**Kick-off: hybrid firefighting quadcopter**

Fire brigades need to reach small fires on slopes and roofs that a hose cannot. We will build a petrol-electric quadcopter that carries powder charges to the fire and drops them. Plan on 60 aircraft a year.

**Load**
- Four charges, each dropped on its own, each with at least 2.5 kg of powder.
- Each carrying point must also take a 6 kg store.
- On the ground no charge may drop or arm.

**Flight**
- Take-off mass below 150 kg, the limit of our customers' permits.
- Electrical supply 26 kW at a nominal 70 V, to suit their chargers.
- 40 minutes' hover with the powder load, and 4 minutes' powered flight after an engine failure.
- Static thrust at least 1.25 times the take-off weight.
- Control link to 2.5 km in line of sight.

**Ground**
- Works from a 3 x 3 m pad.
- Packs by hand, without tools, into a vehicle bay 1.25 x 1.25 m and 1.0 m high.
- Survives a 2 g landing with only half of its ground supports touching.
- At least 80 mm of clearance under the charges.
- A person beside it, and one at a distance, can each shut everything down.

**Environment**
- 0 to 40 °C, with rain, ash, extinguishing powder and spilt petrol. Electrics must be enclosed.

**Cost**
- Works cost 60,000 euros per aircraft. All tooling together, 60,000 euros.
- Charges are spent in use and reordered, so their unit cost counts for more than their tooling.

**Means**
- We are a light-aviation equipment shop with machining, sheet metal, welding, printing, assembly and electronics benches. Regular suppliers cover composites, castings, forgings, extrusions, moulded plastics and rubber, springs, gears and finishing.

The designer's answer:

**Power sets the mass and the rotor**

I start with 26 kW, because it limits the mass before the 150 kg permit does. I budget 130 kg, or 319 N per rotor. A 1056 mm rotor sweeps 0.876 m², so its ideal hover power is 319^1.5 / √(2 x 1.225 x 0.876) = 3.9 kW. With a figure of merit of 0.7 to 0.8 the shaft needs 4.9 to 5.6 kW. Four rotors at 90 % electrical efficiency then draw 22 to 25 kW. At 150 kg the same sum gives 27 to 31 kW. An 800 mm rotor would draw over 28 kW even at 130 kg.

A larger rotor is harder to pack. Folded inward along its arm, a blade already reaches 491 mm from the shaft, and the arm's hinge is at 605 mm. With a 1900 mm diagonal wheelbase the span is 2400 mm.

Each rotor is driven directly. At 3300 rpm (346 rad/s) hover takes 14 to 16 N m, and the bought outrunner is rated at 17, with a 25 N m peak. Peak thrust of 446 N takes 20 to 23 N m. The motors are rolled 6° round their arms, neighbours opposite ways. In hover that gives each 33 N sideways at 0.95 m, or 32 N m of yaw, which adds to the rotor's own reaction.

The engine set is bought: 40 N m at 7000 rpm is 29 kW at the crank, some 26.7 kW after the generator. Two 18-cell packs of 20 Ah hold 2.66 kWh. They carry the thrust peaks, and land the aircraft if the engine stops.

**Arms that have to pass each other**

Folding upward, a motor 605 mm beyond a hinge at 580 mm stands at 1185 mm, over the 1.0 m limit. Folding downward, it would be in the ground. So the arms fold sideways through 120°, and since they cross, they need two levels. The fore arms sit on 58 mm risers, at 682 mm against 580 mm aft.

The arm is a 35 x 2.5 mm tube in 7075. At 446 N the moment at the socket's mouth is 446 x 0.505 = 225 N m, and 225,000 / 1937 mm³ = 116 MPa, where 7075 yields near 500. The tip rises 8 mm. A 25 mm tube of the same wall would hold, but would bend three times as far and leave hardly any room round two 9 mm leads.

At the hinge the moment is 446 x 0.605 = 270 N m. The butt faces press at the top and two 8 mm pins pull at mid-height, 20 mm below, so each pin takes 270 / 0.020 / 2 = 6.8 kN and bends at 580 MPa, about half its steel's yield. One is a shoulder screw. The other is a ball lock pin rated at 65 kN in double shear, which comes out by hand and then holds the folded arm through a third hole. Fork and socket are milled from 7075 and dowelled or bonded to their neighbours. Each fold draws 63 mm of cable from loops in the frame.

**Frame and cooling**

Two 4 mm plates, 40 mm apart, form the frame and the electrics bay. Carbon laminate is the obvious rival. A plate covers 0.273 m² before its windows and weighs at most 3.1 kg in 7075. Carbon would save about 1.3 kg on each, 2 % of the aircraft in all, but the plates hold dozens of tapped M4 holes, which laminate would need inserts for. The cost aim decides for laser-cut aluminium. Bonded webs, gaskets, grommets and two printed ducts close the bay.

The engine stands aft on rubber mounts and the 15 litre tank forward. The radiators lie along the arms, on top aft and beneath forward, in the rotors' wash, so I give them no fan. As the arms fold, the aft radiators' tops pass at 633 mm under the fore ones at 639 mm.

**Dropping without falling off**

An electromagnet would let go when power fails. I use a 6 mm stainless pin through the charge's eye, drawn by a servo with a 14 mm crank. Shut, the crank is at dead centre, so nothing on the pin can turn it. A 6 kg store rubs at the eye and at the clevis: 2 x 0.3 x 59 = 35 N, or 0.5 N m against 1.1 rated. The stroke is 22 mm. Dropping one 6 kg store, 280 mm fore or aft and 168 mm to the side of the centre, upsets the aircraft by 19 N m, at most 10 N on any rotor.

The charges hang in a 2 x 2 pattern from a rack, which hangs from the leg braces. The packs lie on a tray above it and slide out forward.

**Landing**

I take 140 kg, with heavy stores. A 2 g landing on two legs puts 1373 N on each. The legs splay 15.5°, so 367 N acts across the leg, 471 mm below its brace: 173 N m on a 25 x 3 mm tube, or 169 MPa. The 1323 N along the leg adds 6 MPa.

**Making sixty a year**

Flat pieces are laser cut, tubes are sawn and jig drilled, and metal joints are milled; none of these needs a mould. Small nylon pieces are printed. Tooling money goes where it returns most: the pod shells, 240 of each half a year, and the charges' tails are injection moulded, with draft on their walls. The charges' shells and the tank are rotomoulded. The cowl is 2.4 mm PC/PBT sheet, since spilt petrol would crack plain polycarbonate. It is vacuum formed over one tool; an injection mould that size could take the whole budget. The sheet dislikes the silencer beside it, so a heat mat and bright shields with a 2 mm air gap protect its edges.

Engine set, motors, controllers, blades, packs, radiators, servos, fuzes and avionics are bought.

**Leads, assembly and service**

Hover draws up to 25 kW / 70 V = 357 A. The mains are 95 mm² (3.8 A/mm²), and each arm has a 25 mm² pair behind a 150 A fuse. Coolant hoses cross the hinges close to the pins, so folding takes up little length.

The lower plate is filled first, then closed with the aft hinge roots, the fore corner blocks, the webs and the upper plate. Risers and fore roots follow. Landing gear, arms, power set and propellers are built aside and fitted in that order. A deck hatch under the tank reaches every arm lug. With the packs out, three belly panels bring the boards, the flight controller and the converter down.

**Check against the brief**

- Four separate drops: met. Powder: met, 2.8 kg each. 6 kg stores: met at the release; the rack is to be load tested.
- Mass: to be weighed. I estimate 114 kg fuelled before cables, hoses and coolant, or 123 kg with heavy stores, which leaves them 27 kg under the limit.
- 26 kW at 70 V: to be tested. The engine set should give 26.7 kW, only 3 % more, and the radiators must shed its heat at 40 °C. Air that hot is also 8 % thinner: hover takes 4 % more, up to 26 kW, and the engine gives less, so a stronger set may be needed. With four 6 kg stores (139 kg), hover may need 24 to 27 kW and the motors' full 17 N m, so long hovers at that load are not assured.
- 40 minutes: to be tested. 11 kg of petrol at 0.45 kg/kWh gives 54 to 62 minutes.
- 4 minutes on batteries: to be tested; 80 % of 2.66 kWh gives about 5, but less at 0 °C, where the packs may need warming first.
- Thrust: 4 x 446 / 1275 N = 1.4, or 1.3 with heavy stores; to be tested.
- Link: to be tested; the radio is rated for 3 km.
- Pad: met, 2.4 m. Packed: met, within 1.1 x 1.1 m and 0.9 m high, with lock pins drawn by hand. Lifting it into the bay: missed, since ready to fly it weighs over 110 kg, too heavy to lift. It needs clip-on wheels, which may add less than 100 mm of height, and a ramp with a hand winch; how the wheels grip the skids, and on what slope it neither tips nor strikes the bay's roof, has still to be worked out, and loading then to be tested.
- Landing: the legs are at 175 MPa, about a third of their yield; the whole gear is to be drop tested. Clearance: met, 105 mm.
- Ground safety: met while the pins are in, one through each release and another through each fuze. Once they are drawn for take-off, the flight controller is to block every drop while the radar reads under 5 m, or nothing. This costs no useful drop, since a fuze arms only after 1 s of free fall, which takes 4.9 m. For loading, an override is to open one release at a time, with the motors off and the other three releases pinned.
- Shutdown: met in the wiring and still to be tried, by a radio stop receiver that opens the battery switch and stops ignition and fuel pump. It has two transmitters, one for the person at a distance and one carried by whoever works beside the aircraft. The stop switch alone would not do there: it is on the frame, inside the ring of rotors, so it is safe to reach only while they stand still.
- Weather, ash and petrol: the bay is closed in flight and the speed controllers are potted; to be tested. Folded, the arms leave four hinge bores open round their leads, which need boots. The cowl's PC/PBT is chosen against petrol, and has still to be tried beside the silencer. Enclosed electrics: met for the windings by potting; the plugs and bought units outside the bay still need proof of their sealing. The motors draw in outside air and the generator's guard has vents, so all these windings are potted. The resin adds some 50 g to each motor and 80 g to the generator. It also fills the motors' slots, which leaves mainly the ways through their hubs to cool them; whether they still hold 17 N m at 40 °C is to be tested.
- Cost and tooling: not costed. Aluminium plates, the formed cowl, bought power units and few moulds serve them. Both need quotes before release, and so does the charge: blow moulding may make its shell cheaper than rotomoulding.

Four weak spots stay open. The motors work at the top of what air-cooled outrunners hold, and their temperature in a long hover is unproven. A burnt-out motor would bring the aircraft down, so each winding has a heat sensor, which its speed controller reads, and at a set limit the flight controller orders a landing. That limit must leave time to land, and is to be found in a hot hover. The radiators may not shed full engine power; their heat balance has to be worked out, and may call for larger cores or fans. The folded radiators clear each other by only 6 mm, from which the hinges' play and the arms' sag have still to be taken. The cowl relies on its shields.

Release waits for the hinge bores' boots and the loading wheels with their ramp and winch, which the model that follows doesn't have, for the quotes, and for trials of the drop block, the potted motors with their heat limit, and the cowl's sheet.

design.py (build123d, millimetres) builds the pieces and their assembly, and ends with product, the parts list, where each made piece names the folder of its shop programs. Its other words: bodies: what moves as one, the first standing still; joins: how the copies of a body hold; joints: a tree, each at 0 in the pose drawn; stops: copies that meet at the end of a range; loops: pins that close a linkage; followers: pushed along until they touch; cables: drawn only; order: each copy with the way it comes from, and how far; show: about six seconds of the product at work; yearly: how many are made in a year; spec: the ratings, loads, sizes and flows of such a product; drives: what moves each axis; tools: tool points with their payload; balances: it walks, flies, swims or balances. Part 1 of 6:

FILE: design.py
"""Hybrid firefighting quadcopter. Aft (the exhaust end) is -y. Arms are counted aft left, aft right, fore right, fore left."""
import functools
import math

from build123d import *


# ---- Layout
WHEELBASE, SPAN, HEIGHT = 1900, 2400, 900
ROTOR_R = round((SPAN - WHEELBASE / math.sqrt(2)) / 2)
LOW_ARM_Z, HIGH_ARM_Z = 580, 682  # the fore arms stand higher, and fold over the aft ones
ARM_ANGLES = (225, 315, 45, 135)
ARM_HEIGHTS = (LOW_ARM_Z, LOW_ARM_Z, HIGH_ARM_Z, HIGH_ARM_Z)
HANDS = (-1, 1, -1, 1)  # +1: folds and spins anticlockwise, seen from above
MOTOR_ROLL = 6
ROTOR_ANGLES = (84, 89, 67, 100)  # blades to arm, as parked
CLEAR = {3: 3.4, 4: 4.5, 5: 5.5, 6: 6.6, 8: 9}  # clearance holes, ISO 273
PITCH = {3: 0.5, 4: 0.7, 5: 0.8, 6: 1, 8: 1.25, 10: 1.5}
CORE = {3: 2.5, 4: 3.3, 5: 4.2, 6: 5, 8: 6.8, 10: 8.5}  # tap drills
PILOT = 2.3  # for 2.9 tapping screws
M6_WASHER = (12, 6.4, 1.6)  # ISO 7089
LEAD_IN = 0.5
BEND = 3.1  # cables and hoses bend at this many diameters

PLATE_T, BLOCK_H = 4, 40
FLOOR_Z, CEILING_Z = LOW_ARM_Z - BLOCK_H / 2, LOW_ARM_Z + BLOCK_H / 2
BELLY_Z, DECK_Z = FLOOR_Z - PLATE_T, CEILING_Z + PLATE_T
FRAME_END_X, FRAME_END_Y, FRAME_CORNER_R = 105, 345, 4
EAR_FROM, EAR_TO, EAR_HALF = 285, 331, 27
WEB_INSET, WEB_TAB, WEB_PLAY, TAB_LEAD, GLUE_LINE = 7, 20, 0.2, 1.2, 0.1  # the webs are mitred to the blocks and to each other, and bonded all round, which seals the bay
END_WEB_L = 210
POST_D, POST_TAP = 12, 16
BUFFER_SPOTS = [(x, y) for y in (-222, -40) for x in (-105, 105)]
BRACKET_SPOTS = [(x, y) for y in (-105, 105) for x in (-180, 180)]
END_POST_SPOTS = [(x, y) for y in (-322, 322) for x in (-85, 85)]
POST_SPOTS = BUFFER_SPOTS + BRACKET_SPOTS + END_POST_SPOTS
STOP_Y, STOP_D = -40, 16  # stop switch in the right web

# ---- Arm hinge: x runs out along the arm from the butt faces
HINGE_R, FOLD_ANGLE = 345, 120
PIN_D, PIN_Y, KNUCKLE_R, HINGE_FILLET = 8, 30, 10, 8.5
STOW_R, STOW_HOLE, STOW_GAP = 30, 8.2, 2  # folded, the lock pin goes through a third hole, this far from the hinge pin
ROOT_L, ROOT_HALF, ROOT_WIDE_L, ROOT_FLANK_L = 106, 24, 20, 36
BOLT_ROWS, BOLT_Y = (-98, -62, -26), 18
ROOT_BOLTS = [(x, y) for x in BOLT_ROWS for y in (-BOLT_Y, BOLT_Y)]
DOWEL_D, DOWEL_L, DOWEL_SEAT, ROOT_DOWELS = 6, 20, 10, [(-80, -BOLT_Y), (-80, BOLT_Y)]  # they locate each block and take its shear
DOWEL_SLOT = (7, DOWEL_D + 0.04)  # in plates and risers' tops one dowel of each pair stands in a slot across the arm, which takes up the scatter of their distance
WAY_D, WAY_FROM, WAY_TO, WAY_W, WAY_R = 26, -96, -34, 24, 7  # the cables' way
LINER_L, LINER_WALL, LINER_PLAY, LID_T = 34, 1.6, 0.1, 2
TONGUE_T, TONGUE_PLAY, HEEL, BUSH_D = 20, 0.1, 11, 10
SOCKET_SQUARE_L, SOCKET_L, SOCKET_D, SOCKET_FLOOR, ARM_SCREW_X = 56, 100, 39, 20, 28
LOCK_D, LOCK_TIP, LOCK_NOSE = 7.95, 8, 1.2  # ball lock pin 8 x 40; at peak thrust it carries 6.8 kN, and bends at 580 MPa
KNOB_D, KNOB_T, KNOB_H, KNOB_NECK = 25, 5, 18, 12  # two fingers hook under the knob, and the thumb presses its button
BUTTON_D, BUTTON_TRAVEL, BALL_D, BALL_OVER, BALL_TRAVEL = 8, 3, 3, 9.5, 0.8  # let go, the balls spring out under the lower ear and lock
RISER_H, RISER_L, RISER_TAP = HIGH_ARM_Z - BLOCK_H / 2 - DECK_Z, 92, 19
RISER_POCKET, POCKET_DEPTH = (20, 24, 5.5), 9

# ---- Arms and radiators
ARM_D, ARM_WALL, ARM_BORE = 35, 2.5, 35.2
MOTOR_X = WHEELBASE / 2 - HINGE_R
BUNDLE, CAN_LEAD_D, TUBE_SEAL_X, TUBE_SEAL_L = (4.7, 4.7, 6.5), 4, 42, 16  # the leads' distances from the axis, and their seal
RADIATOR_FROM, RADIATOR_W, RADIATOR_T, RADIATOR_TANK = 95, 100, 20, 22
HOSE_D, BARB_D, BARB_Y, BARB_L = 16, 12, 20, 14  # coolant hose 12 x 16
AFT_RADIATOR_L, FORE_RADIATOR_L = 280, 190
AFT_SADDLES, FORE_SADDLES = (124, 275), (124, 245)
SADDLE_T, SADDLE_HALF, SADDLE_RING, SADDLE_SCREW_Y, SADDLE_POST, SADDLE_EAR = 12, 33, 20.5, 27, 11, 7
TALL_SADDLE, SHORT_SADDLE, CLAMP_GAP = 33, 23, 1  # as the arms fold, the aft radiators pass clear under the fore ones

# ---- Motor pod: the origin is where the rotor's axis meets the arm's
MOUNT_FROM, MOUNT_TO, MOUNT_HALF, MOUNT_LOW, MOUNT_TOP, MOUNT_CHAMFER, MOUNT_WALL = -108, -62, 22, -28, 27, 8, 6
SEAT_R, SEAT_LOW, SEAT_TOP, SEAT_HOLE, SEAT_SINK, SLIT = 40, -2, 8, 24, (9.5, 5.2), 3  # the motor stands deep in its pod
PINCH_X, PINCH_Z, LOCATOR_X = (-93, -71), -22.5, -94
SHELL_SCREWS, SHELL_TAP = [(-76, -15), (-76, 15)], 8.5
MOTOR_SCREWS, MOTOR_TAP = [(25 * math.cos(math.radians(a)), 25 * math.sin(math.radians(a))) for a in range(45, 360, 90)], 13
ESC_SCREWS = [(x, y) for x in (-26, 26) for y in (-24, 24)]
ARM_TUBE_L = MOTOR_X + MOUNT_TO - SOCKET_FLOOR
POD_LEVELS = [(-31, 114), (0, 126), (17, 125), (32, 112)]  # height, and width over the flats
POD_WALL, POD_NECK_TOP, POD_MOUTH, POD_TUNNEL, WELL_D, WELL_FLOOR = 2, 44, 108, (-40, 42, 8), 8, 2.5
POD_FILLET, POD_CREASE = POD_WALL / 2, 30  # inside corners are rounded where the walls turn by more than this angle
POD_NECK = [  # height, half width, and its two ends; round the arm the end wall leans 4 degrees, for the mould shuts off on it
    (POD_LEVELS[0][0], 29, -102, -49), (-21, 29.5, -111.5, -48), (0, 30, -113, -48), (21, 29.5, -111.5, -50), (25, 28, -111.3, -55), (38, 27.5, -111, -56), (POD_NECK_TOP, 23, -106, -60)]
POD_SHOULDER = 4  # the level at which the neck's hump begins
POD_SCREWS, POD_BOSS_D, POD_PILOT_L, POD_SCREW_WELL, POD_DRAFT = [(-33, -48.5), (-33, 48.5)], 8.5, 10, 6, 0.6  # draft in degrees
POD_CORES, POD_CORE_D = [(-34, -49.5), (-34, 49.5)], 5.5  # under the lower bosses, against sinking
POD_GATE_Y = 24  # each shell is gated on its end wall, which looks to the frame
POD_RIBS, POD_RIB = (-102, -94, -86), (2, 29.4)  # ribs: places, width and reach
BELL_D, BELL_FROM, BELL_TO, STATOR_D, STATOR_FROM, STATOR_H, MOTOR_SHAFT = 105, 5, 64, 96, 7, 48, 12  # the stator's gap carries 24.5 kPa at 17 N m
MOTOR_BASE_D, MOTOR_BASE_T, MOTOR_HUB_D, PHASE_X = 76, 4, 62, 43.5
AIR_WAY_D, AIR_WAYS = 12, [(22.5 * u, 22.5 * v) for u, v in ((1, 0), (0, 1), (-1, 0), (0, -1))]  # through the mount's seat and the stator's hub
MOTOR_BEARING, MOTOR_BEARING_Z = (12, 17, 28, 8), (1, 44)  # 6001
SHAFT_SHOULDER_D, SHAFT_RING, SHAFT_END = 16, (16, 1), 2  # the shaft stands on the upper bearing; under the lower one a ring DIN 471 12 x 1 takes the thrust
MOTOR_SLOTS, MOTOR_SLOT_W, MOTOR_POLES, MAGNET_GAP = 36, 1.7, 42, 1.4  # narrow poles, whose flux the thin bell carries
SLOT_GROOVE = 2  # the windings of motors and generator are potted: resin fills their slots up to this far under the stator's rim
ESC_FROM, ESC_TO, ESC_W, ESC_LOW, ESC_TOP, ESC_FOOT_D = -36, 50, 72, -20, -6, 7  # on its feet it stands clear of the seat's air ways
ESC_FIN, FIN_T, FIN_HALF, FINS = 10, 1.5, 18, [4.5 * n for n in range(-7, 9)]
LONG_FIN_X, LONG_FIN_HALF = 20, 50  # between the screws the fins reach the pod's flanks, and the motor draws its air through them
ARM_PLUG, ARM_PLUG_NOSE, ARM_PLUG_Z = (14, 30, 15), (8, 26, 11), -10

# ---- Rotor: the origin is on top of the bell
HUB_T, HUB_W, BLADE_PIN_X, HUB_BOSS_HALF, HUB_CAP_T = 16, 34, 37, 16, 8
CAP_END, CAP_CORNER_R, CAP_WELL = (49, 10), 8, (8, 5)  # the wells take the hub screws' heads
ROOT_T, ROOT_R, ROOT_PAD_L, BLADE_HOLE = 12, 20, 38, 10.2  # at 4100 rpm a blade pulls with 8.4 kN, and its neck carries 21 MPa
ROOT_RAMP, ROOT_TOE = 14, 1.5  # the root's flanks fall from here to this thickness
WASHER_D, WASHER_T, WAVE_GAP, BLADE_PIN_D, BLADE_PIN_PLAY = 20, 1, 1.2, 10, 0.04
BLADE_SEAT = HUB_T + WAVE_GAP + WASHER_T  # the wave spring lies under the blade, so that lift goes solidly through the upper washer into the cap
PIN_LAND = 6  # in cap and hub each; at peak speed the lands bear 71 MPa, and the pin bends at 330 MPa
BLADE_HEAD, BLADE_FLAT, BLADE_STUD, BLADE_RELIEF, NUT_WELL = (16, 4), 6.5, 9.5, 1.5, 16  # a step of the cap keys the head; the lock nut is trapped over the bell
HUB_BOSS_H = ROOT_T + 2 * WASHER_T + WAVE_GAP
HUB_TOP = HUB_T + HUB_BOSS_H + HUB_CAP_T
HUB_SCREWS = [(x, y) for x in (-9, 9) for y in (-10, 10)]
BLADE_L = ROTOR_R - BLADE_PIN_X
BLADE_CAMBER, BLADE_EDGE = 0.045, 0.8
BLADE_STATIONS = [  # from the pin, chord, leading edge, pitch angle, thickness, height
    (16, 36, 18, 0, 11, 0), (38, 42, 20.5, 1, 11.5, 0), (62, 58, 25, 6, 11.5, 0), (95, 74, 29, 17, 10.5, 0), (135, 84, 30, 22, 10, 0), (190, 80, 28, 18, 9, 0),
    (260, 68, 24, 14, 7.5, -2), (340, 55, 19, 11, 6, -4), (420, 42, 12, 9, 4.5, -8), (463, 30, 4, 8, 3.2, -12), (BLADE_L, 12, -8, 8, 1.6, -16)]
BLADE_FOLD = math.degrees(math.atan2(HUB_W / 2, HUB_BOSS_HALF - BLADE_PIN_X) - math.asin(ROOT_R / math.hypot(HUB_W / 2, HUB_BOSS_HALF - BLADE_PIN_X)))

# ---- Landing gear
LEG_D, LEG_WALL, LEG_ANGLE, TUBE_WALL, SKID_D, SKID_L, SKID_Z, FOOT_D, FOOT_L = 25, 3, 15.5, 2, 20, 570, 14, 28, 24
LEG_R = HINGE_R + (BOLT_ROWS[1] + BOLT_ROWS[2]) / 2  # each leg stands under its arm's four outer bolts
LEG_XY, TAB_Y = LEG_R / math.sqrt(2), BOLT_Y * math.sqrt(2)
LEAN = math.radians(LEG_ANGLE)
LEG_RUN = (BELLY_Z - SKID_Z) / math.cos(LEAN)  # along the leg, from the belly to the skid's axis
TRACK_X = LEG_XY + (BELLY_Z - SKID_Z) * math.tan(LEAN)
LEG_SOCKET_W, LEG_SOCKET_SQUARE, LEG_SOCKET_L, LEG_SOCKET_D, LEG_BORE, LEG_TOP, LEG_BOLT = 32, 38, 58, 31, 25.2, 10, 27
TAB_T, TAB_END = 6, 32
LEG_END = 13  # from the skid's axis
LEG_L = LEG_RUN - LEG_TOP - LEG_END
BRACE_Z, BRACE_D, BRACE_END = 468, 20, 24
BRACE_RUN = (BELLY_Z - BRACE_Z) / math.cos(LEAN)
BRACE_X = LEG_XY + (BELLY_Z - BRACE_Z) * math.tan(LEAN)
TEE_D, TEE_BRANCH_D, TEE_BRANCH_L, TEE_BOLT, TEE_PLAY, TEE_BOSS_D, TEE_BOSS_L = 32, 25.6, 52, 38, 0.2, 11, 33
TEE_LOW, TEE_TOP, TEE_R, TEE_NOSE_D, TEE_SPOT_D, TEE_FLATS = -16, 28, 11, 28, 10, 26  # the brace's tee
CLIP_Z, CLIP_H, CLIP_BOSS, CLIP_BOSS_T = (436, 412), 14, 22, 6
WHIP_D, WHIP_L, SMA_D, SMA_L, SMA_PITCH = 5, 92, 6.35, 19, 0.7  # SMA bulkhead, 1/4-36
SMA_NUT, SMA_GRIP, SMA_PLUG_L = (8, 2.5), 5.5, 13  # under boss and nut 10.5 of the barrel is free, of which the plug takes 5.5

# ---- Tray, rack and releases
CLAMP_X, CLAMP_L, CLAMP_W, CLAMP_SCREW_Y, CLAMP_TOP, CLAMP_LOW, CLAMP_BOSS = 100, 44, 16, 16, 14, 26, 16
UPPER_CLAMP_L, TRAY_SCREW_Y, TRAY_HOLE_Y = 64, 26, 170
TRAY_Z, TRAY_T, TRAY_HALF, TRAY_L, TRAY_LIP, BEND_R = BRACE_Z + CLAMP_TOP, 2, 190, 494, 14, 2
BATTERY, BATTERY_X, BATTERY_STOP, HANDLE = (150, 356, 58), 100, (60, 17, 12), (90, 26, 8)
RUNNER_W, RUNNER_T, RUNNER_X = 12, 3, 62  # the packs slide on these, over the tray's screws
PLUG, PLUG_NOSE, PLUG_Z, PLUG_POLE, PLUG_GRIP = (32, 14, 18), (28, 12, 14), 29, 7, 0.05
STRAP_W, STRAP_T, STRAP_SLOT, BATTERY_STRAPS = 25, 1.5, (4, 29), (-80, 80)
RACK_Z, RACK_T, RACK_BEAM, RACK_BAR = 383, 5, 50, 52  # the rack lies 1 over the fins: lifted against it, a canister has its eye on the pin's axis
RACK_PAD = (116, 32)  # a cross over each canister's four fins, which stops its sway
FIN_PAD, FIN_PAD_R = (20, 12, 1.5), 40  # foam over each fin keeps the canister from rattling on its pin
HANGER_D, HANGER_L, HANGER_STUD, STUD_NECK, STUD_RELIEF, CENTRE_POST_D = 14, BRACE_Z - CLAMP_LOW - RACK_Z, 13, 4.6, 2, 20
STAY_T, STAY_W, STAY_HUB, STAY_GAP, STAY_POSTS = 5, (30, 12), 60, 3, [(0, -14), (0, 14)]  # two posts, one behind the other, keep it from turning
CAN_X, CAN_Y = 168, 280
LATCH_Z, LATCH_D, LATCH_BORE, LATCH_TIP, LATCH_NOSE, LATCH_HEAD_D, LATCH_HEAD_L, LATCH_EYE_X = 14, 5.95, 6, -16.5, (3, 4), 12, 15, 38
SAFETY_X, SAFETY_D, SAFETY_L, SAFETY_PULL, SAFETY_HOLES = 24, 2.5, 34, 36, (2.6, 3)  # on the ground a pin locks each release; its holes in clevis and release pin
CLEVIS_FROM, CLEVIS_TO, CLEVIS_HALF, CLEVIS_H, CLEVIS_SLOT, CLEVIS_SCREWS = -14, 30, 15, 20, (10, 20), [(17, -10), (17, 10)]
SERVO_AT, CRANK_R, CRANK_SWING, LINK_T, LINK_W, LINK_HOLE = (123, 0), 14, 120, 5.7, 9, 4.25
SERVO_CASE, SERVO_AXIS, SERVO_EARS, SERVO_UP, SERVO_DOWN, SERVO_SPLINE = (40.4, 20), 10.1, 54.5, 10, 26.7, 5.9  # standard servo, 25-tooth spline
SERVO_MID = SERVO_AXIS - SERVO_CASE[0] / 2
SERVO_HOLES = [(SERVO_MID + x, y) for x in (-24.75, 24.75) for y in (-5, 5)]
HORN_TOP = 17.6
CRANK_SHUT = 180  # shut, the crank is at dead centre: nothing on the pin can turn it
CRANK_OPEN = math.radians(CRANK_SHUT - CRANK_SWING)
CRANK_PIN = (SERVO_AT[0] - CRANK_R, SERVO_AT[1])
LINK_L = CRANK_PIN[0] - LATCH_EYE_X
LATCH_STROKE = CRANK_R * (1 + math.cos(CRANK_OPEN)) + LINK_L - math.sqrt(LINK_L ** 2 - (CRANK_R * math.sin(CRANK_OPEN)) ** 2)

# ---- Canister: heights from its bottom
CAN_Z, CAN_D, CAN_WALL, CAN_HEEL, CAN_BANDS, CAN_BAND_DEPTH = 105, 165, 3, 14, ((27, 51), (126, 155)), 2
CAN_SHOULDER, CAN_CONE, CAN_NECK_D, CAN_TOP, NECK_PITCH = 161, 198, 50, 225, 2  # neck thread M50 x 2
GUSSET_R, GUSSET_Z, GUSSET_W = 68, 185, 12
TAIL_Z, RING_D, RING_H, TAIL_H, TAIL_WALL, TAIL_HUB_D, FIN_FLAT_R, DRAFT = 205, 205, 32, 67, 3, 56, 52, 0.6
BURSTER_D, BURSTER_HEAD, BURSTER_FROM, BURSTER_TAP = 24, 40, 45, 21
EYE_M, EYE_D, EYE_T, EYE_L, EYE_THREAD = 8, 18, 9, 40, 22  # eye bolt DIN 444 M8; its bore is 8
NECK_SEAL_D, NECK_SEAL_T, NECK_GROOVE_D, NECK_SEAL_GAP = 33, 2, 36, 1.6  # keeps the powder dry; the burster's rim bears on the neck
CAN_MOUTH, FUZE_AT, FUZE, FUZE_LEAD_Z, FUZE_LEAD_HOLE = BURSTER_D + 0.5, (42, 45), (24, 18, 20), 58, 4
ARMING_AT, ARMING_D, ARMING_L, DETENT_DROP, LANYARD_HOLE = (49, -10), 4, 13, 3.5, 3  # a detent holds this pin until the fall draws it
TRANSPORT_D, TRANSPORT_L, TRANSPORT_DROP, TRANSPORT_PULL = 2, 15, 8.5, 18  # on the ground a pin through fuze and arming pin keeps the canister itself safe
COIL_AT, COIL_R, COIL_PITCH, COIL_TURNS = (74, -20), 10, 1.5, 6.5  # the coiled lanyard pays out 450, four times the fall to the ground

# ---- Engine set: the origin is on the crank's axis
ENGINE_Y, ENGINE_Z, BUFFER_D, BUFFER_H, CRADLE_T, CRADLE_RIM = -150, 708, 25, 20, 6, 13
CRADLE_Z = DECK_Z + BUFFER_H
ENGINE_FEET = [(x, y) for x in (-52, 52) for y in (-40, 50)]
CYLINDER_Y, PORT_X, PORT_Z, FLANGE_SCREW = -5, 68, 48, 22
GENERATOR_D, GENERATOR_FROM, GENERATOR_TO, GENERATOR_STACK, GUARD_Y, CRANK_D = 150, -122, -70, 38, -66, 25
PUMP_INLET, HEAD_OUTLET = (52, 88, -36), (153, 55, 27)  # the ends of the coolant barbs, on each side
TERMINAL_X, TERMINAL_Z, TERMINAL_YS = 78, -33, (-82, -98, -114)  # on the generator: phases to the right, coolant to the left
SHIELD, SHIELD_GAP, SHIELD_SCREWS = (280, 80, 2), 2, [(s * x, z) for x, z in ((60, 8), (30, -54)) for s in (-1, 1)]  # between silencer and generator
INTAKE_Y, INTAKE_BORE, THROTTLE_Z, FILTER_Z, FILTER_D = 45, 32, 85, 147, 58
SILENCER_Y, SILENCER_Z, SILENCER_D, SILENCER_L, SILENCER_WALL, BAFFLE_X = -320, 688, 80, 308, 1.5, 40
HEADER_D, HEADER_R, HEADER_TOP, HEADER_END, FLANGE_T, GASKET_T, FLANGE_W = 25, 50, 822, 720, 5, 1, 34
WRAP_T, WRAP_FROM, WRAP_END, WEDGE_T = 4, 12, 755, 1.8  # the wrap keeps the headers' heat off the cowl
HEADER_Z = ENGINE_Z + PORT_Z + GASKET_T
OUTLET_D, OUTLET_DIP, OUTLET_FROM, OUTLET_L, SILENCER_FOOT_X, SILENCER_FOOT_D, SILENCER_FOOT_L = 30, 20, 34, 50, 61, 20, 18
END_LIP, COLLAR_D, COLLAR_AT = 1.5, 38, 8
DAMPER_H, DAMPER_STUD = 12, 8  # the silencer stands on wire mesh, which gives as the headers grow
WELD_GAP, SILENCER_TAP = 0.2, 10
TANK, TANK_Y, TANK_R, TANK_WALL, PAD_T, TANK_STRAPS = (280, 300, 205), 160, 30, 4, 8, (120, 228)  # 15 litres
FILLER_Y, FILLER_D, FILLER_H, FILLER_BORE, PICKUP_X, PICKUP_HOLE, BUNG_SQUEEZE = -100, 50, 18, 36, -68, 20, 1
BIB_D, BIB_H, BIB_WALL = 86, 14, 2  # catches what is spilt at the filler
CHOCK_X, CHOCK_W, CHOCK_L, CHOCK_H, CHOCK_SCREWS, CHOCK_SEAT = 107, 30, 22, 28, [(-8, 5), (8, 5)], 4
LOOP_BAR, LOOP_H, LOOP_SCREW_Y, LOOP_FOOT_T = 4, 8, 21, 2  # footman loops for the tank's straps
LOOP_X = TANK[0] / 2 + STRAP_T + LOOP_BAR / 2
PUMP_AT, PUMP_D, PUMP_H, PUMP_SCREW_Y, ECU_AT, ECU, ECU_SCREW_Y, EAR_T = (-141, -30), 36, 84, 26, (141, -38), (36, 66, 40), 39, 4

COWL_WALL, COWL_EDGE, COWL_RIM_Z, COWL_HALF, COWL_LEAN = 2.4, 8, 611, 208, 5
SHOULDER_Z, ROOF_HALF, ROOF_AFT, ROOF_FORE, LIP_Y, LIP_Z, BROW_Y = 817, 88, (-270, 890), (290, 850), -345, 748, -335
SHOULDER_X = COWL_HALF - (SHOULDER_Z - COWL_RIM_Z) * math.tan(math.radians(COWL_LEAN))
COWL_FACETS = [  # three points on each
    ((COWL_HALF, 0, COWL_RIM_Z), (SHOULDER_X, 0, SHOULDER_Z), (COWL_HALF, 1, COWL_RIM_Z)),
    ((SHOULDER_X, BROW_Y, SHOULDER_Z), (ROOF_HALF, *ROOF_AFT), (ROOF_HALF, *ROOF_FORE)),
    ((0, *ROOF_AFT), (1, *ROOF_AFT), (0, *ROOF_FORE)),
    ((0, LIP_Y, LIP_Z), (1, LIP_Y, LIP_Z), (0, BROW_Y, SHOULDER_Z)),
    ((0, BROW_Y, SHOULDER_Z), (1, BROW_Y, SHOULDER_Z), (0, *ROOF_AFT)),
    ((0, *ROOF_FORE), (1, *ROOF_FORE), (0, 340, 785)),  # nose
    ((0, 340, 785), (1, 340, 785), (0, 355, COWL_RIM_Z)),
    ((COWL_HALF, 265, COWL_RIM_Z), (150, 355, COWL_RIM_Z), (SHOULDER_X, 260, SHOULDER_Z))]
SPINE_R, SPINE_FROM, SPINE_TO = 77, -262, -200
COWL_MOUTH = [(95, LIP_Z - 20), (95, 820), (38, 884), (16, 893)]  # half of the opening aft: x, z
COWL_SKIRT = [(-332, LIP_Z), (-295, 680), (-240, 656), (-128, 656), (-128, COWL_RIM_Z - 20)]  # y, z; the hoses pass under it
COWL_NOTCH, COWL_HATCH, HATCH_R, TRIM_R = (132, 270, 712), (152, -232, 125), 15, 6  # filler and spill tray stand in the open
BRACKET_W, BRACKET_SCREW_Z, BRACKET_TOP, BRACKET_HEEL, CLINCH_HOLE = 24, 630, 640, 12, 5.4
MAT_T, MAT_TO, ROOF_ANTENNA_Y = 3, -236, 270  # heat mat inside the cowl's aft end, and the second satellite antenna
LIP_SHIELD_T, LIP_SHIELD_TO, LIP_SHIELD_H, LIP_SHIELD_REACH, LIP_AIR = 1, 184, 45, 9, 2  # bright sheet shades the plastic's cut edges from the silencer, across an air gap
LIP_STUDS, LIP_STUD_BASE, LIP_STUD_L = [(112, 22), (166, 22)], (16, 1), 8  # across, and up from the lip; bonded inside the cowl, they hold shield and heat mat

# ---- Electrics but for the boxes under the belly
BUS, BUS_Y, INSULATOR_T = (92, 44, 10), (-25, 50), 6  # the minus bar, then the plus bar
BUS_TOP = FLOOR_Z + INSULATOR_T + BUS[2]
MAIN_X, MAIN_D, LEAD_D, ARM_LUG_X, ARM_LUG_Y, BAR_SCREW_X = 13, 18, 9, 36, 12, 36
FUSE_PITCH, FUSE_T, BUS_CHANNEL = 30, 1, 57
STUD_L, STUD_POCKET, STUD_POCKET_R, THIN_NUT_H = 20, (13, 10.2, 7), 2.75, 3  # the pocket keys a stud's head, 3 over the floor; fuse and lug are clamped between its two nuts
STUD_SLEEVE, SLEEVE_HOLE = (8, 6.2), 8.1  # head and thin nut are drawn tight on a steel sleeve, so that the laminate has no load to creep under
LUGS = {"Arm lug": (10, 13, 2, 13, 37, 6.4), "Main lug": (19, 25, 3.5, 22, 50, 10.5)}  # barrel, palm, its thickness, the barrel's two ends, hole
CONE_WASHERS = {6: (14, 6.4, 1.5), 10: (23, 10.5, 2.5)}  # DIN 6796, pressed flat
HATCH_AT, HATCH, COVER_RIM, COVER_T, GASKET, GASKET_GAP = (0, 18), (156, 160), 12, 3, 2, 1.4  # in the deck, over the bus
COVER = (HATCH[0] + 2 * COVER_RIM, HATCH[1] + 2 * COVER_RIM)
COVER_SCREWS = [(HATCH_AT[0] + u * (HATCH[0] + COVER_RIM) / 2, HATCH_AT[1] + v * (HATCH[1] + COVER_RIM) / 2) for u in (-1, 0, 1) for v in (-1, 0, 1) if u or v]
DUCT_X, DUCT_BORE, DUCT_WALL, DUCT_LIP, DUCT_PLAY = 130, 19, 2, 2, 0.2  # two ducts lead phases and hoses through the shut bay
DUCT_Y, DUCT_L = ENGINE_Y + TERMINAL_YS[1], TERMINAL_YS[0] - TERMINAL_YS[2]
BOARD, BOARD_T, BOARD_HOLES, BOARD_SPOTS, STANDOFF_L, STANDOFF_D = (70, 46), 1.6, [(x, y) for x in (-30, 30) for y in (-18, 18)], [(38, 284), (-38, 284)], 10, 4.2
GOVERNOR_PLUGS = {"supply": (-19, -17), "fuel": (-3, 4.5), "ignition": (9, 4.5), "throttle": (-19, 18), "sensors": (-6.5, 18), "link": (6, 18), "stop": (18, 18)}
RELEASE_PLUGS = {"supply": (18, -15), "link": (-14, -15), **{k: (x, 15) for k, x in enumerate((-18, 6, 18, -6))}}
BOXES = {  # centre, size, distance between its screws
    "switch": ((0, 150), (100, 64, 38), 80), "converter": ((160, 10), (60, 64, 24), 48), "autopilot": ((-160, 20), (64, 90, 24), 48), "radio": ((112, 228), (40, 56, 18), 26),
    "rectifier": ((0, -238), (116, 104, 46), 106), "radar": ((0, -316), (56, 22, 29), 66), "camera": ((-94, -280), (44, 30, 20), 56), "receiver": ((90, -294), (36, 30, 24), 48),
    "supply": ((-39, 220), (32, 44, 18), 20)}
FLOOR_BOXES, BELLY_BOXES = ("switch", "radio"), ("radar", "camera", "receiver")  # the second three are screwed on from outside
SIDE_WINDOW, SIDE_WINDOW_AT = (80, 140), [(-163, 15), (163, 15)]  # in the belly; flight controller and converter come down on their panels
SIDE_PANEL = (SIDE_WINDOW[0] + 2 * COVER_RIM, SIDE_WINDOW[1] + 2 * COVER_RIM)
SIDE_SCREWS = [(x, s * (SIDE_WINDOW[1] + COVER_RIM) / 2) for x in (-30, 30) for s in (-1, 1)] + [(s * (SIDE_WINDOW[0] + COVER_RIM) / 2, 0) for s in (-1, 1)]
GASKET_Z = BELLY_Z - GASKET_GAP  # the top of the three belly panels
RECTIFIER_STEP, RECTIFIER_W, RECTIFIER_SCREW_Y, MAINS_Z, PHASES_Z = 21, 96, 42, 544, 520
WINDOW_R = 6
MAINS_SLOT, PANEL_WINDOW = ((0, -146), (56, 70)), ((0, 249), (152, 120))
PANEL_AT, PANEL, PANEL_SLOT, PANEL_Z = (0, 248), (178, 136), ((0, 235), (40, 44)), GASKET_Z - PLATE_T
PACK_LEAD_D, PACK_LEAD_X, PACK_LEAD_YS, PACK_LEAD_ZS = 10, 9, (224, 236), (582, 593)  # they hang in the 50 wide lane between the packs, and lie in it while a pack slides past
PANEL_SCREWS = [(x, y) for y in (198, 298) for x in (-82.5, 82.5)]
LEAD_HOLE, EDGING_T, EDGING_LIP = 25, 1.2, 4
GROMMET_D, GROMMET_LIP, GROMMET_WAY, GROMMET_PITCH = 18, 3, 4, 6
BELLY_HOLES, DECK_HOLES = [(-56, -310), (56, -310), (192, -138)], [(-190, 55), (190, 55)]

UP = (Align.CENTER, Align.CENTER, Align.MIN)
CUT = Mode.SUBTRACT


def barrel(d, a, b, mode=Mode.ADD):
    """A cylinder from point a to point b, in the part that is being built."""
    with Locations(Plane(a, z_dir=Vector(b) - Vector(a))):
        Cylinder(d / 2, (Vector(b) - Vector(a)).length, align=UP, mode=mode)


def drill(d, spots, z0, z1):
    with Locations(*[(x, y, z0) for x, y in spots]):
        Cylinder(d / 2, z1 - z0, align=UP, mode=CUT)


def block(x0, x1, y0, y1, z0, z1, mode=Mode.ADD):
    with Locations(((x0 + x1) / 2, (y0 + y1) / 2, (z0 + z1) / 2)):
        Box(abs(x1 - x0), abs(y1 - y0), abs(z1 - z0), mode=mode)


def blind_tap(m, depth, at, way):
    """A tapped hole; the tap drill runs three pitches on."""
    barrel(m, at, Vector(at) + Vector(way) * depth, CUT)
    barrel(CORE[m], at, Vector(at) + Vector(way) * (depth + 3 * PITCH[m]), CUT)


def lead_in(d, at, way):
    with Locations(Plane(at, z_dir=way)):
        Cone(d / 2 + LEAD_IN, d / 2, LEAD_IN, align=UP, mode=CUT)


def outline(points, plane=Plane.XY, radius=0):
    with BuildSketch(plane) as sketch:
        with BuildLine():
            Polyline(*points, close=True)
        make_face()
        if radius:
            fillet(sketch.vertices(), radius)
    return sketch.sketch


def turned(points):
    """A body of revolution about z, from radii and heights."""
    with BuildPart() as body:
        revolve(outline(points, Plane.XZ), Axis.Z)
    return body.part


def tube(d, bore, length):
    with BuildPart() as piece:
        Cylinder(d / 2, length, align=UP)
        Cylinder(bore / 2, length, align=UP, mode=CUT)
    return piece.part


def both_sides(half):
    """A whole outline from the half with positive second coordinates."""
    return half + [(u, -v) for u, v in reversed(half) if v]


def on_arm(angle, along, across):
    a = math.radians(angle)
    return along * math.cos(a) - across * math.sin(a), along * math.sin(a) + across * math.cos(a)


def root_bolts(k):
    return [on_arm(ARM_ANGLES[k], HINGE_R + x, y) for x, y in ROOT_BOLTS]


def box_screws(name):
    (x, y), _, pitch = BOXES[name]
    return [(x + s * pitch / 2, y + v) for s in (-1, 1) for v in ((-RECTIFIER_SCREW_Y, RECTIFIER_SCREW_Y) if name == "rectifier" else (0,))]


def root_dowels(arms):
    return [on_arm(ARM_ANGLES[k], HINGE_R + x, y) for k in arms for x, y in ROOT_DOWELS]


def ears(pitch, angle):
    """A bought unit's foot on z = 0, with two M4 clearance holes."""
    with BuildPart() as foot:
        with BuildSketch():
            SlotCenterToCenter(pitch, 12, rotation=angle)
        extrude(amount=EAR_T)
        drill(CLEAR[4], [on_arm(angle, s * pitch / 2, 0) for s in (-1, 1)], 0, EAR_T)
    return foot.part


# ======== Centre frame
FRAME_QUARTER = [(FRAME_END_X, FRAME_END_Y), on_arm(45, EAR_FROM, EAR_HALF), on_arm(45, EAR_TO, EAR_HALF), on_arm(45, EAR_TO, -EAR_HALF), on_arm(45, EAR_FROM, -EAR_HALF)]
SIDE_WEB_X, END_WEB_Y, FLANK = FRAME_QUARTER[-1][0] - WEB_INSET, FRAME_END_Y - WEB_INSET, (ROOT_HALF + GLUE_LINE) * math.sqrt(2)  # a block's glue line lies at y = x +- FLANK
CORNER_WAY = (Vector(FRAME_QUARTER[1]) - Vector(FRAME_QUARTER[0])).normalized()
CORNER_OUT, CORNER_ANGLE = Vector(-CORNER_WAY.Y, CORNER_WAY.X), CORNER_WAY.get_angle(Vector(1, 0))
CORNER_LINE = Axis(Vector(FRAME_QUARTER[0]) - CORNER_OUT * WEB_INSET, CORNER_WAY)
CORNER_ENDS = [Plane((0, y, 0), z_dir=way).intersect(CORNER_LINE) for y, way in ((END_WEB_Y - PLATE_T / 2 - GLUE_LINE, (0, 1, 0)), (FLANK, (-1, 1, 0)))]
CORNER_WEB_AT = (CORNER_ENDS[0] + CORNER_ENDS[1]) / 2
WEBS = {  # length in the middle of the sheet; the mitres at its two ends, positive where the outer face is the shorter; each copy's plane, which looks outward
    "side": (2 * (SIDE_WEB_X - FLANK), (-45, -45), [Plane((s * SIDE_WEB_X, 0, 0), x_dir=(0, s, 0), z_dir=(s, 0, 0)) for s in (-1, 1)]),
    "end": (END_WEB_L, (0, 0), [Plane((0, s * END_WEB_Y, 0), x_dir=(-s, 0, 0), z_dir=(0, s, 0)) for s in (-1, 1)]),
    "corner": ((CORNER_ENDS[1] - CORNER_ENDS[0]).length, (90 - CORNER_ANGLE, CORNER_ANGLE - 45),
               [Plane(*[(sx * v.X, sy * v.Y, 0) for v in (CORNER_WEB_AT, CORNER_WAY, CORNER_OUT)]) for sx in (-1, 1) for sy in (-1, 1)])}
STANDOFF_SPOTS = [(x + u, y + v) for x, y in BOARD_SPOTS for u, v in BOARD_HOLES]
PUMP_SCREWS = [(x, y + s * reach) for (x, y), reach in ((PUMP_AT, PUMP_SCREW_Y), (ECU_AT, ECU_SCREW_Y)) for s in (-1, 1)]
LOOP_SPOTS = [(s * LOOP_X, y) for y in TANK_STRAPS for s in (-1, 1)]
LOOP_SCREWS = [(x, y + s * LOOP_SCREW_Y) for x, y in LOOP_SPOTS for s in (-1, 1)]
DECK_TAPS = PUMP_SCREWS + LOOP_SCREWS + COVER_SCREWS + [(t * CHOCK_X + x, TANK_Y + s * (TANK[1] / 2 - y)) for s in (-1, 1) for t in (-1, 1) for x, y in CHOCK_SCREWS]
BELLY_SCREWS = [spot for name in BELLY_BOXES for spot in box_screws(name)]
SIDE_TAPS = [(x + u, y + v) for x, y in SIDE_WINDOW_AT for u, v in SIDE_SCREWS]
BELLY_TAPS = PANEL_SCREWS + SIDE_TAPS + box_screws("rectifier") + BELLY_SCREWS
DUCT_SPOTS = [(-DUCT_X, DUCT_Y), (DUCT_X, DUCT_Y)]
BAR_SCREWS = [(s * BAR_SCREW_X, y) for y in BUS_Y for s in (-1, 1)]
PLATE_DOWELS = root_dowels(range(4))
DOWEL_HOLES, DOWEL_SLOTS = PLATE_DOWELS[::2], PLATE_DOWELS[1::2]


def frame_plate(slots):
    half = FRAME_QUARTER + [(x, -y) for x, y in reversed(FRAME_QUARTER)]
    with BuildPart() as plate:
        extrude(outline(half + [(-x, -y) for x, y in half], radius=FRAME_CORNER_R), PLATE_T, dir=(0, 0, 1))
        with BuildSketch():
            for length, _, planes in WEBS.values():
                with Locations(*[Plane(plane.origin, plane.x_dir, (0, 0, 1)).location * Pos(s * length / 4, 0) for plane in planes for s in (-1, 1)]):
                    Rectangle(WEB_TAB + 2 * WEB_PLAY, PLATE_T + WEB_PLAY)
            for at, size in slots:
                with Locations(at):
                    RectangleRounded(*size, WINDOW_R)
            with Locations(*DUCT_SPOTS):
                SlotCenterToCenter(DUCT_L, DUCT_BORE + 2 * DUCT_WALL + DUCT_PLAY, rotation=90)
            with Locations(*[Pos(*at) * Rot(0, 0, angle) for at, angle in zip(DOWEL_SLOTS, ARM_ANGLES)]):
                SlotOverall(*DOWEL_SLOT, rotation=90)
        extrude(amount=PLATE_T, mode=CUT)
        drill(CLEAR[5], [spot for k in range(4) for spot in root_bolts(k)], 0, PLATE_T)
        drill(CLEAR[6], POST_SPOTS, 0, PLATE_T)
        drill(DOWEL_D, DOWEL_HOLES, 0, PLATE_T)
    return plate.part


def make_lower_plate():
    with BuildPart() as plate:
        add(frame_plate([MAINS_SLOT, PANEL_WINDOW] + [(at, SIDE_WINDOW) for at in SIDE_WINDOW_AT]))
        drill(CLEAR[4], [spot for name in FLOOR_BOXES for spot in box_screws(name)], 0, PLATE_T)
        drill(CLEAR[6], BAR_SCREWS, 0, PLATE_T)
        drill(4, BELLY_TAPS, 0, PLATE_T)
        drill(GROMMET_D, BELLY_HOLES, 0, PLATE_T)
    return plate.part


def cover_plate(thickness, outside, screws, window=None):
    """A cover, or with a window its gasket; outside and window are a middle and a size."""
    with BuildPart() as plate:
        with BuildSketch():
            with Locations(outside[0]):
                RectangleRounded(*outside[1], WINDOW_R)
            if window:
                with Locations(window[0]):
                    RectangleRounded(*window[1], WINDOW_R, mode=CUT)
        extrude(amount=thickness)
        drill(CLEAR[4], screws, 0, thickness)
    return plate.part


def make_service_panel():
    """It carries both boards and the avionics' supply. With the packs out it comes down, and opens the way to the radio and the battery switch's fuses."""
    with BuildPart() as panel:
        add(cover_plate(PLATE_T, (PANEL_AT, PANEL), PANEL_SCREWS + box_screws("supply"), PANEL_SLOT))
        drill(STANDOFF_D, STANDOFF_SPOTS, 0, PLATE_T)
    return panel.part


def make_panel_gasket():
    return cover_plate(GASKET, (PANEL_AT, PANEL), PANEL_SCREWS, PANEL_WINDOW)


def make_avionics_panel():
    """With that side's pack out it comes down with its box, whose leads have the slack for it. The right one is turned half round; its window also leads to the stop switch's nut."""
    left, up = SIDE_WINDOW_AT[0]
    return cover_plate(COVER_T, ((0, 0), SIDE_PANEL), SIDE_SCREWS + [(x - left, y - up) for x, y in box_screws("autopilot")])


def make_avionics_gasket():
    return cover_plate(GASKET, ((0, 0), SIDE_PANEL), SIDE_SCREWS, ((0, 0), SIDE_WINDOW))


def make_upper_plate():
    with BuildPart() as plate:
        add(frame_plate([(HATCH_AT, HATCH)]))
        with BuildSketch():  # the fore arms' cables
            with Locations(*[Rot(0, 0, a) * Pos(HINGE_R + (WAY_FROM + WAY_TO) / 2, 0) for a in ARM_ANGLES[2:]]):
                RectangleRounded(WAY_TO - WAY_FROM, WAY_W, WAY_R)
        extrude(amount=PLATE_T, mode=CUT)
        drill(4, DECK_TAPS, 0, PLATE_T)
        drill(GROMMET_D, DECK_HOLES, 0, PLATE_T)
    return plate.part


def make_hatch_cover():
    """With the tank unstrapped it comes off, and opens the way to every arm lug and fuse."""
    return cover_plate(COVER_T, (HATCH_AT, COVER), COVER_SCREWS)


def make_hatch_gasket():
    return cover_plate(GASKET, (HATCH_AT, COVER), COVER_SCREWS, (HATCH_AT, HATCH))


def make_duct():
    outside = DUCT_BORE + 2 * DUCT_WALL
    with BuildPart() as duct:
        for width, z0, z1, mode in ((outside, BELLY_Z - DECK_Z, 0, Mode.ADD), (outside + 2 * DUCT_LIP, 0, DUCT_WALL, Mode.ADD), (DUCT_BORE, BELLY_Z - DECK_Z, DUCT_WALL, CUT)):
            with BuildSketch(Plane.XY.offset(z0)):
                SlotCenterToCenter(DUCT_L, width, rotation=90)
            extrude(amount=z1 - z0, mode=mode)
    return duct.part


def web_blank(kind, spare):
    length = WEBS[kind][0]
    with BuildPart() as blank:
        with BuildSketch() as side:
            Rectangle(length + 2 * spare, BLOCK_H - WEB_PLAY)
            with GridLocations(length / 2, 1, 2, 1):
                Rectangle(WEB_TAB, BLOCK_H + 2 * PLATE_T - WEB_PLAY)
            chamfer([v for v in side.vertices() if abs(v.Y) > BLOCK_H / 2], TAB_LEAD)
        extrude(amount=PLATE_T / 2, both=True)
    return blank.part


def web(kind):
    length, mitres, _ = WEBS[kind]
    with BuildPart() as piece:
        add(web_blank(kind, PLATE_T))
        for s, mitre in zip((-1, 1), map(math.radians, mitres)):
            split(bisect_by=Plane((s * length / 2, 0, 0), z_dir=(s * math.cos(mitre), 0, math.sin(mitre))), keep=Keep.BOTTOM)
    return piece.part


def make_left_web():
    return web("side")


def make_right_web():
    with BuildPart() as piece:
        add(web("side"))
        drill(STOP_D + 0.2, [(STOP_Y, 0)], -PLATE_T, PLATE_T)
    return piece.part


def make_end_web():
    return web("end")


def make_corner_web():
    return web("corner")


def make_frame_post():
    with BuildPart() as post:
        Cylinder(POST_D / 2, BLOCK_H, align=UP)
        chamfer(post.edges().filter_by(GeomType.CIRCLE), LEAD_IN)
        drill(CORE[6], [(0, 0)], 0, BLOCK_H)
        blind_tap(6, POST_TAP, (0, 0, 0), (0, 0, 1))
        blind_tap(6, POST_TAP, (0, 0, BLOCK_H), (0, 0, -1))
    return post.part


# ======== Arm hinge
def cable_way(start, z0, z1):
    with BuildPart() as way:
        with BuildSketch(Plane.XY.offset(z0)):
            with Locations(((start + WAY_TO) / 2, 0)):
                RectangleRounded(WAY_TO - start, WAY_W, WAY_R)
        extrude(amount=z1 - z0)
    return way.part


KNUCKLES = [(0, -PIN_Y), (0, PIN_Y)]  # the first takes the lock, the second the hinge pin
STOW_OPEN = (STOW_R, PIN_Y)  # the socket's third hole, and where the fold takes it
STOW_FOLDED = (STOW_R * math.cos(math.radians(FOLD_ANGLE)), PIN_Y + STOW_R * math.sin(math.radians(FOLD_ANGLE)))


def knuckled(corners, stow, blend):
    """A plan with both knuckles and the ear for the third hole, its inside corners blended."""
    with BuildSketch() as plan:
        add(outline(corners))
        with Locations(KNUCKLES[0]):
            Circle(KNUCKLE_R)
        SlotCenterPoint((Vector(KNUCKLES[1]) + Vector(stow)) / 2, stow, 2 * KNUCKLE_R)
        fillet([v for v in plan.vertices() if abs(v.X) < 0.01 and abs(v.Y) < PIN_Y or any((Vector(v) - Vector(at)).length < 0.01 for at in blend)], HINGE_FILLET)
    return plan.sketch

def make_hinge_root():
    """Folded, the socket's side lies against the flanks of the two ears."""
    top, wide, fork = BLOCK_H / 2, PIN_Y + KNUCKLE_R, TONGUE_T / 2 + TONGUE_PLAY
    ear = Vector(STOW_FOLDED) + Vector(on_arm(FOLD_ANGLE + 40, KNUCKLE_R, 0))  # where the flank leaves the ear
    foot = (ear.X - (ear.Y - ROOT_HALF) * math.tan(math.radians(20)), ROOT_HALF)
    with BuildPart() as root:
        corners = [(0, PIN_Y), STOW_FOLDED, (ear.X, ear.Y), foot, (-ROOT_L, ROOT_HALF), (-ROOT_L, -ROOT_HALF), (-ROOT_FLANK_L, -ROOT_HALF), (-ROOT_WIDE_L, -wide), (0, -wide)]
        extrude(knuckled(corners, STOW_FOLDED, [foot, (-ROOT_FLANK_L, -ROOT_HALF)]), top, both=True)
        block(-HEEL, KNUCKLE_R, -wide, 2 * wide, -fork, fork, CUT)
        block(-ROOT_L, KNUCKLE_R, PIN_Y - STOW_GAP, 2 * wide, -fork, fork, CUT)
        drill(PIN_D, KNUCKLES, -top, top)
        drill(STOW_HOLE, [STOW_FOLDED], -top, top)
        for s in (-1, 1):
            for x, y in KNUCKLES:
                lead_in(PIN_D, (x, y, s * top), (0, 0, -s))
        barrel(WAY_D, (0, 0, 0), (-ROOT_L, 0, 0), CUT)
        add(cable_way(WAY_FROM, -top, top), mode=CUT)
        drill(CLEAR[5], ROOT_BOLTS, -top, top)
        drill(DOWEL_D, ROOT_DOWELS, -top, top)
    return root.part


def make_hinge_socket():
    half, wide = BLOCK_H / 2, PIN_Y + KNUCKLE_R
    ear = Vector(STOW_OPEN) + Vector(on_arm(30, KNUCKLE_R, 0))
    foot, heel = (ear.X + (ear.Y - half) * math.tan(math.radians(30)), half), (ROOT_FLANK_L, -half)
    with BuildPart() as socket:
        block(0, SOCKET_SQUARE_L, -half, half, -half, half)
        fillet(socket.edges().filter_by(Axis.Z).group_by(Axis.X)[0], HINGE_FILLET - 0.5)
        barrel(SOCKET_D, (SOCKET_SQUARE_L, 0, 0), (SOCKET_L, 0, 0))
        corners = [(0, PIN_Y), STOW_OPEN, (ear.X, ear.Y), foot, (SOCKET_SQUARE_L, half), (SOCKET_SQUARE_L, -half), heel, (ROOT_FLANK_L - wide + half, -wide), (0, -wide)]
        extrude(knuckled(corners, STOW_OPEN, [foot, heel]), TONGUE_T / 2, both=True)
        drill(BUSH_D, KNUCKLES, -half, half)
        drill(STOW_HOLE, [STOW_OPEN], -half, half)
        barrel(ARM_BORE, (SOCKET_FLOOR, 0, 0), (SOCKET_L, 0, 0), CUT)
        lead_in(ARM_BORE, (SOCKET_L, 0, 0), (-1, 0, 0))
        barrel(WAY_D, (-1, 0, 0), (SOCKET_FLOOR, 0, 0), CUT)
        drill(CLEAR[4], [(ARM_SCREW_X, 0)], -half, half)
    return socket.part


def make_hinge_liner():
    """It keeps the leads off the metal's edges and off the tips of the arm's screws."""
    with BuildPart() as liner:
        add(tube(WAY_D - LINER_PLAY, WAY_D - 2 * LINER_WALL, LINER_L))
        fillet(liner.edges().filter_by(GeomType.CIRCLE).group_by(SortBy.RADIUS)[0], LINER_WALL - 0.5)
    return liner.part


def make_root_lid():
    with BuildPart() as lid:
        block(-ROOT_L, RISER_L - ROOT_L, -ROOT_HALF, ROOT_HALF, 0, LID_T)
        drill(CLEAR[5], ROOT_BOLTS, 0, LID_T)
    return lid.part


def make_bore_plug():
    r = WAY_D / 2
    return turned([(0, 0), (r - 2, 0), (r - 2, -8), (r + 0.2, -8), (r + 0.2, 0), (r + 2, 0), (r + 2, 2), (0, 2)])


BALL_X, BALL_Z = (BALL_OVER - BALL_D) / 2, -BLOCK_H - BALL_D / 2


def make_lock_pin():
    """The spindle and spring between its button and its balls are left undrawn"""
    r, knob, waist, tip = LOCK_D / 2, KNOB_D / 2, KNOB_NECK / 2, -BLOCK_H - LOCK_TIP
    with BuildPart() as pin:
        add(turned([(0, tip), (r - LOCK_NOSE, tip), (r, tip + LOCK_NOSE), (r, 0), (waist, 0), (waist, KNOB_H - KNOB_T - 1),
                    (waist + 1, KNOB_H - KNOB_T), (knob, KNOB_H - KNOB_T), (knob, KNOB_H - 1), (knob - 1, KNOB_H), (0, KNOB_H)]))
        drill(BUTTON_D + 0.2, [(0, 0)], KNOB_H - 2 - BUTTON_TRAVEL, KNOB_H)
        barrel(BALL_D + 0.06, (-LOCK_D, 0, BALL_Z), (LOCK_D, 0, BALL_Z), CUT)
    return pin.part


def make_lock_button():
    r, top = BUTTON_D / 2, BUTTON_TRAVEL + 0.5
    return turned([(0, -2), (r, -2), (r, top - 0.6), (r - 0.6, top), (0, top)])


def make_lock_ball():
    with BuildPart() as ball:
        Sphere(BALL_D / 2)
    return ball.part


def make_riser():
    with BuildPart() as riser:
        block(-ROOT_L, RISER_L - ROOT_L, -ROOT_HALF, ROOT_HALF, 0, RISER_H)
        add(cable_way(WAY_FROM, 0, RISER_H), mode=CUT)
        for s in (-1, 1):
            with BuildSketch(Plane.XZ.offset(s * ROOT_HALF)):
                with Locations(*[((a + b) / 2, RISER_H / 2) for a, b in zip(BOLT_ROWS, BOLT_ROWS[1:])]):
                    RectangleRounded(*RISER_POCKET)
            extrude(amount=-s * POCKET_DEPTH, mode=CUT)
        for x, y in ROOT_BOLTS:
            blind_tap(5, RISER_TAP, (x, y, 0), (0, 0, 1))
            blind_tap(5, RISER_TAP, (x, y, RISER_H), (0, 0, -1))
        drill(DOWEL_D, ROOT_DOWELS, 0, DOWEL_SEAT + 1)
        drill(DOWEL_D, ROOT_DOWELS[:1], RISER_H - DOWEL_SEAT - 1, RISER_H)
        with BuildSketch(Plane.XY.offset(RISER_H)):
            with Locations(ROOT_DOWELS[1]):
                SlotOverall(*DOWEL_SLOT, rotation=90)
        extrude(amount=-DOWEL_SEAT - 1, mode=CUT)
    return riser.part


def make_corner_block():
    with BuildPart() as piece:
        block(-ROOT_L, RISER_L - ROOT_L, -ROOT_HALF, ROOT_HALF, 0, BLOCK_H)
        add(cable_way(-ROOT_L - WAY_W, 0, BLOCK_H), mode=CUT)
        drill(CLEAR[5], ROOT_BOLTS, 0, BLOCK_H)
        drill(DOWEL_D, ROOT_DOWELS, 0, BLOCK_H)
    return piece.part


# ======== Arm
LOCATOR_Z = MOTOR_X + LOCATOR_X - SOCKET_FLOOR
LOCATOR_WAYS = [(s * math.cos(math.radians(MOTOR_ROLL)), -math.sin(math.radians(MOTOR_ROLL)), 0) for s in (-1, 1)]  # one hole for each hand of roll
LOCATOR_HOLE = 4.1


def make_arm_tube():
    with BuildPart() as piece:
        add(tube(ARM_D, ARM_D - 2 * ARM_WALL, ARM_TUBE_L))
        barrel(4, (-ARM_D, 0, ARM_SCREW_X - SOCKET_FLOOR), (ARM_D, 0, ARM_SCREW_X - SOCKET_FLOOR), CUT)
        for way in LOCATOR_WAYS:
            barrel(LOCATOR_HOLE, (0, 0, LOCATOR_Z), Vector(0, 0, LOCATOR_Z) + Vector(way) * ARM_D, CUT)
    return piece.part


def in_bundle(n, turn):
    """Where the minus (0), plus (1) or CAN lead (2) lies in an arm's bundle, which is turned by this angle: across and up."""
    return on_arm(turn + (0, 180, 90)[n], BUNDLE[n], 0)


def make_tube_seal():
    """Bedded in sealant, it shuts the tube round the leads, and so the bay from the pod's air. It lies beyond the hinge, where the leads don't slide."""
    with BuildPart() as seal:
        Cylinder(ARM_D / 2 - ARM_WALL - GLUE_LINE / 2, TUBE_SEAL_L, align=UP)
        for n, lead in enumerate((LEAD_D, LEAD_D, CAN_LEAD_D)):
            drill(lead, [in_bundle(n, 0)], 0, TUBE_SEAL_L)
    return seal.part


def saddle(height):
    """Half a tube clamp, drawn flat: y is away from the split, z along the tube."""
    with BuildPart() as piece:
        with BuildSketch() as face:
            Circle(SADDLE_RING)
            Rectangle(2 * SADDLE_HALF, 2 * SADDLE_EAR)
            with GridLocations(2 * SADDLE_HALF - SADDLE_POST, 1, 2, 1):
                Rectangle(SADDLE_POST, 2 * height)
            if height > SADDLE_EAR:  # the posts blend into the ring
                Rectangle(2 * SADDLE_HALF, 2 * SADDLE_POST + 8)
            fillet([v for v in face.vertices() if abs(v.X) < SADDLE_HALF - 1 and 1 < abs(v.Y) < max(height - 1, SADDLE_EAR + 1)], 3.25)
            Circle(ARM_D / 2, mode=CUT)
        extrude(amount=SADDLE_T / 2, both=True)
        split(bisect_by=Plane((0, CLAMP_GAP / 2, 0), z_dir=(0, 1, 0)))
        for s in (-1, 1):
            barrel(CLEAR[4], (s * SADDLE_SCREW_Y, 0, 0), (s * SADDLE_SCREW_Y, height, 0), CUT)
    return piece.part


def make_tall_saddle():
    return saddle(TALL_SADDLE)


def make_short_saddle():
    return saddle(SHORT_SADDLE)


def make_saddle_cap():
    return saddle(SADDLE_EAR)


def radiator(length, saddles):
    """Its face on the saddles is z = 0; x as on the arm."""
    x0, x1, half = RADIATOR_FROM, RADIATOR_FROM + length, RADIATOR_W / 2
    with BuildPart() as core:
        block(x0 + RADIATOR_TANK, x1 - RADIATOR_TANK, -half, half, 0, RADIATOR_T)
        block(x0, x1, 3 - half, half - 3, 1, RADIATOR_T - 1)
        chamfer([e for e in core.edges().filter_by(Axis.Z) if abs(e.center().X - (x0 + x1) / 2) > length / 2 - 1], 5)
        with Locations(*[(x, 0, RADIATOR_T / 2) for x in range(x0 + RADIATOR_TANK + 6, x1 - RADIATOR_TANK - 3, 7) if min(abs(x - s) for s in saddles) > 7]):
            Box(4, RADIATOR_W - 12, RADIATOR_T, mode=CUT)  # air ways between the fins
        for s in (-1, 1):
            barrel(BARB_D, (x0, s * BARB_Y, RADIATOR_T / 2), (x0 - BARB_L, s * BARB_Y, RADIATOR_T / 2))
            for x in range(x1 - RADIATOR_TANK - 20, x0 + RADIATOR_TANK, -66):
                barrel(9, (x, s * half, RADIATOR_T / 2), (x, s * (half - 3), RADIATOR_T / 2), CUT)
        drill(4, [(x, s * SADDLE_SCREW_Y) for x in saddles for s in (-1, 1)], 0, 12)
    return core.part


def make_aft_radiator():
    return radiator(AFT_RADIATOR_L, AFT_SADDLES)


def make_fore_radiator():
    return radiator(FORE_RADIATOR_L, FORE_SADDLES)
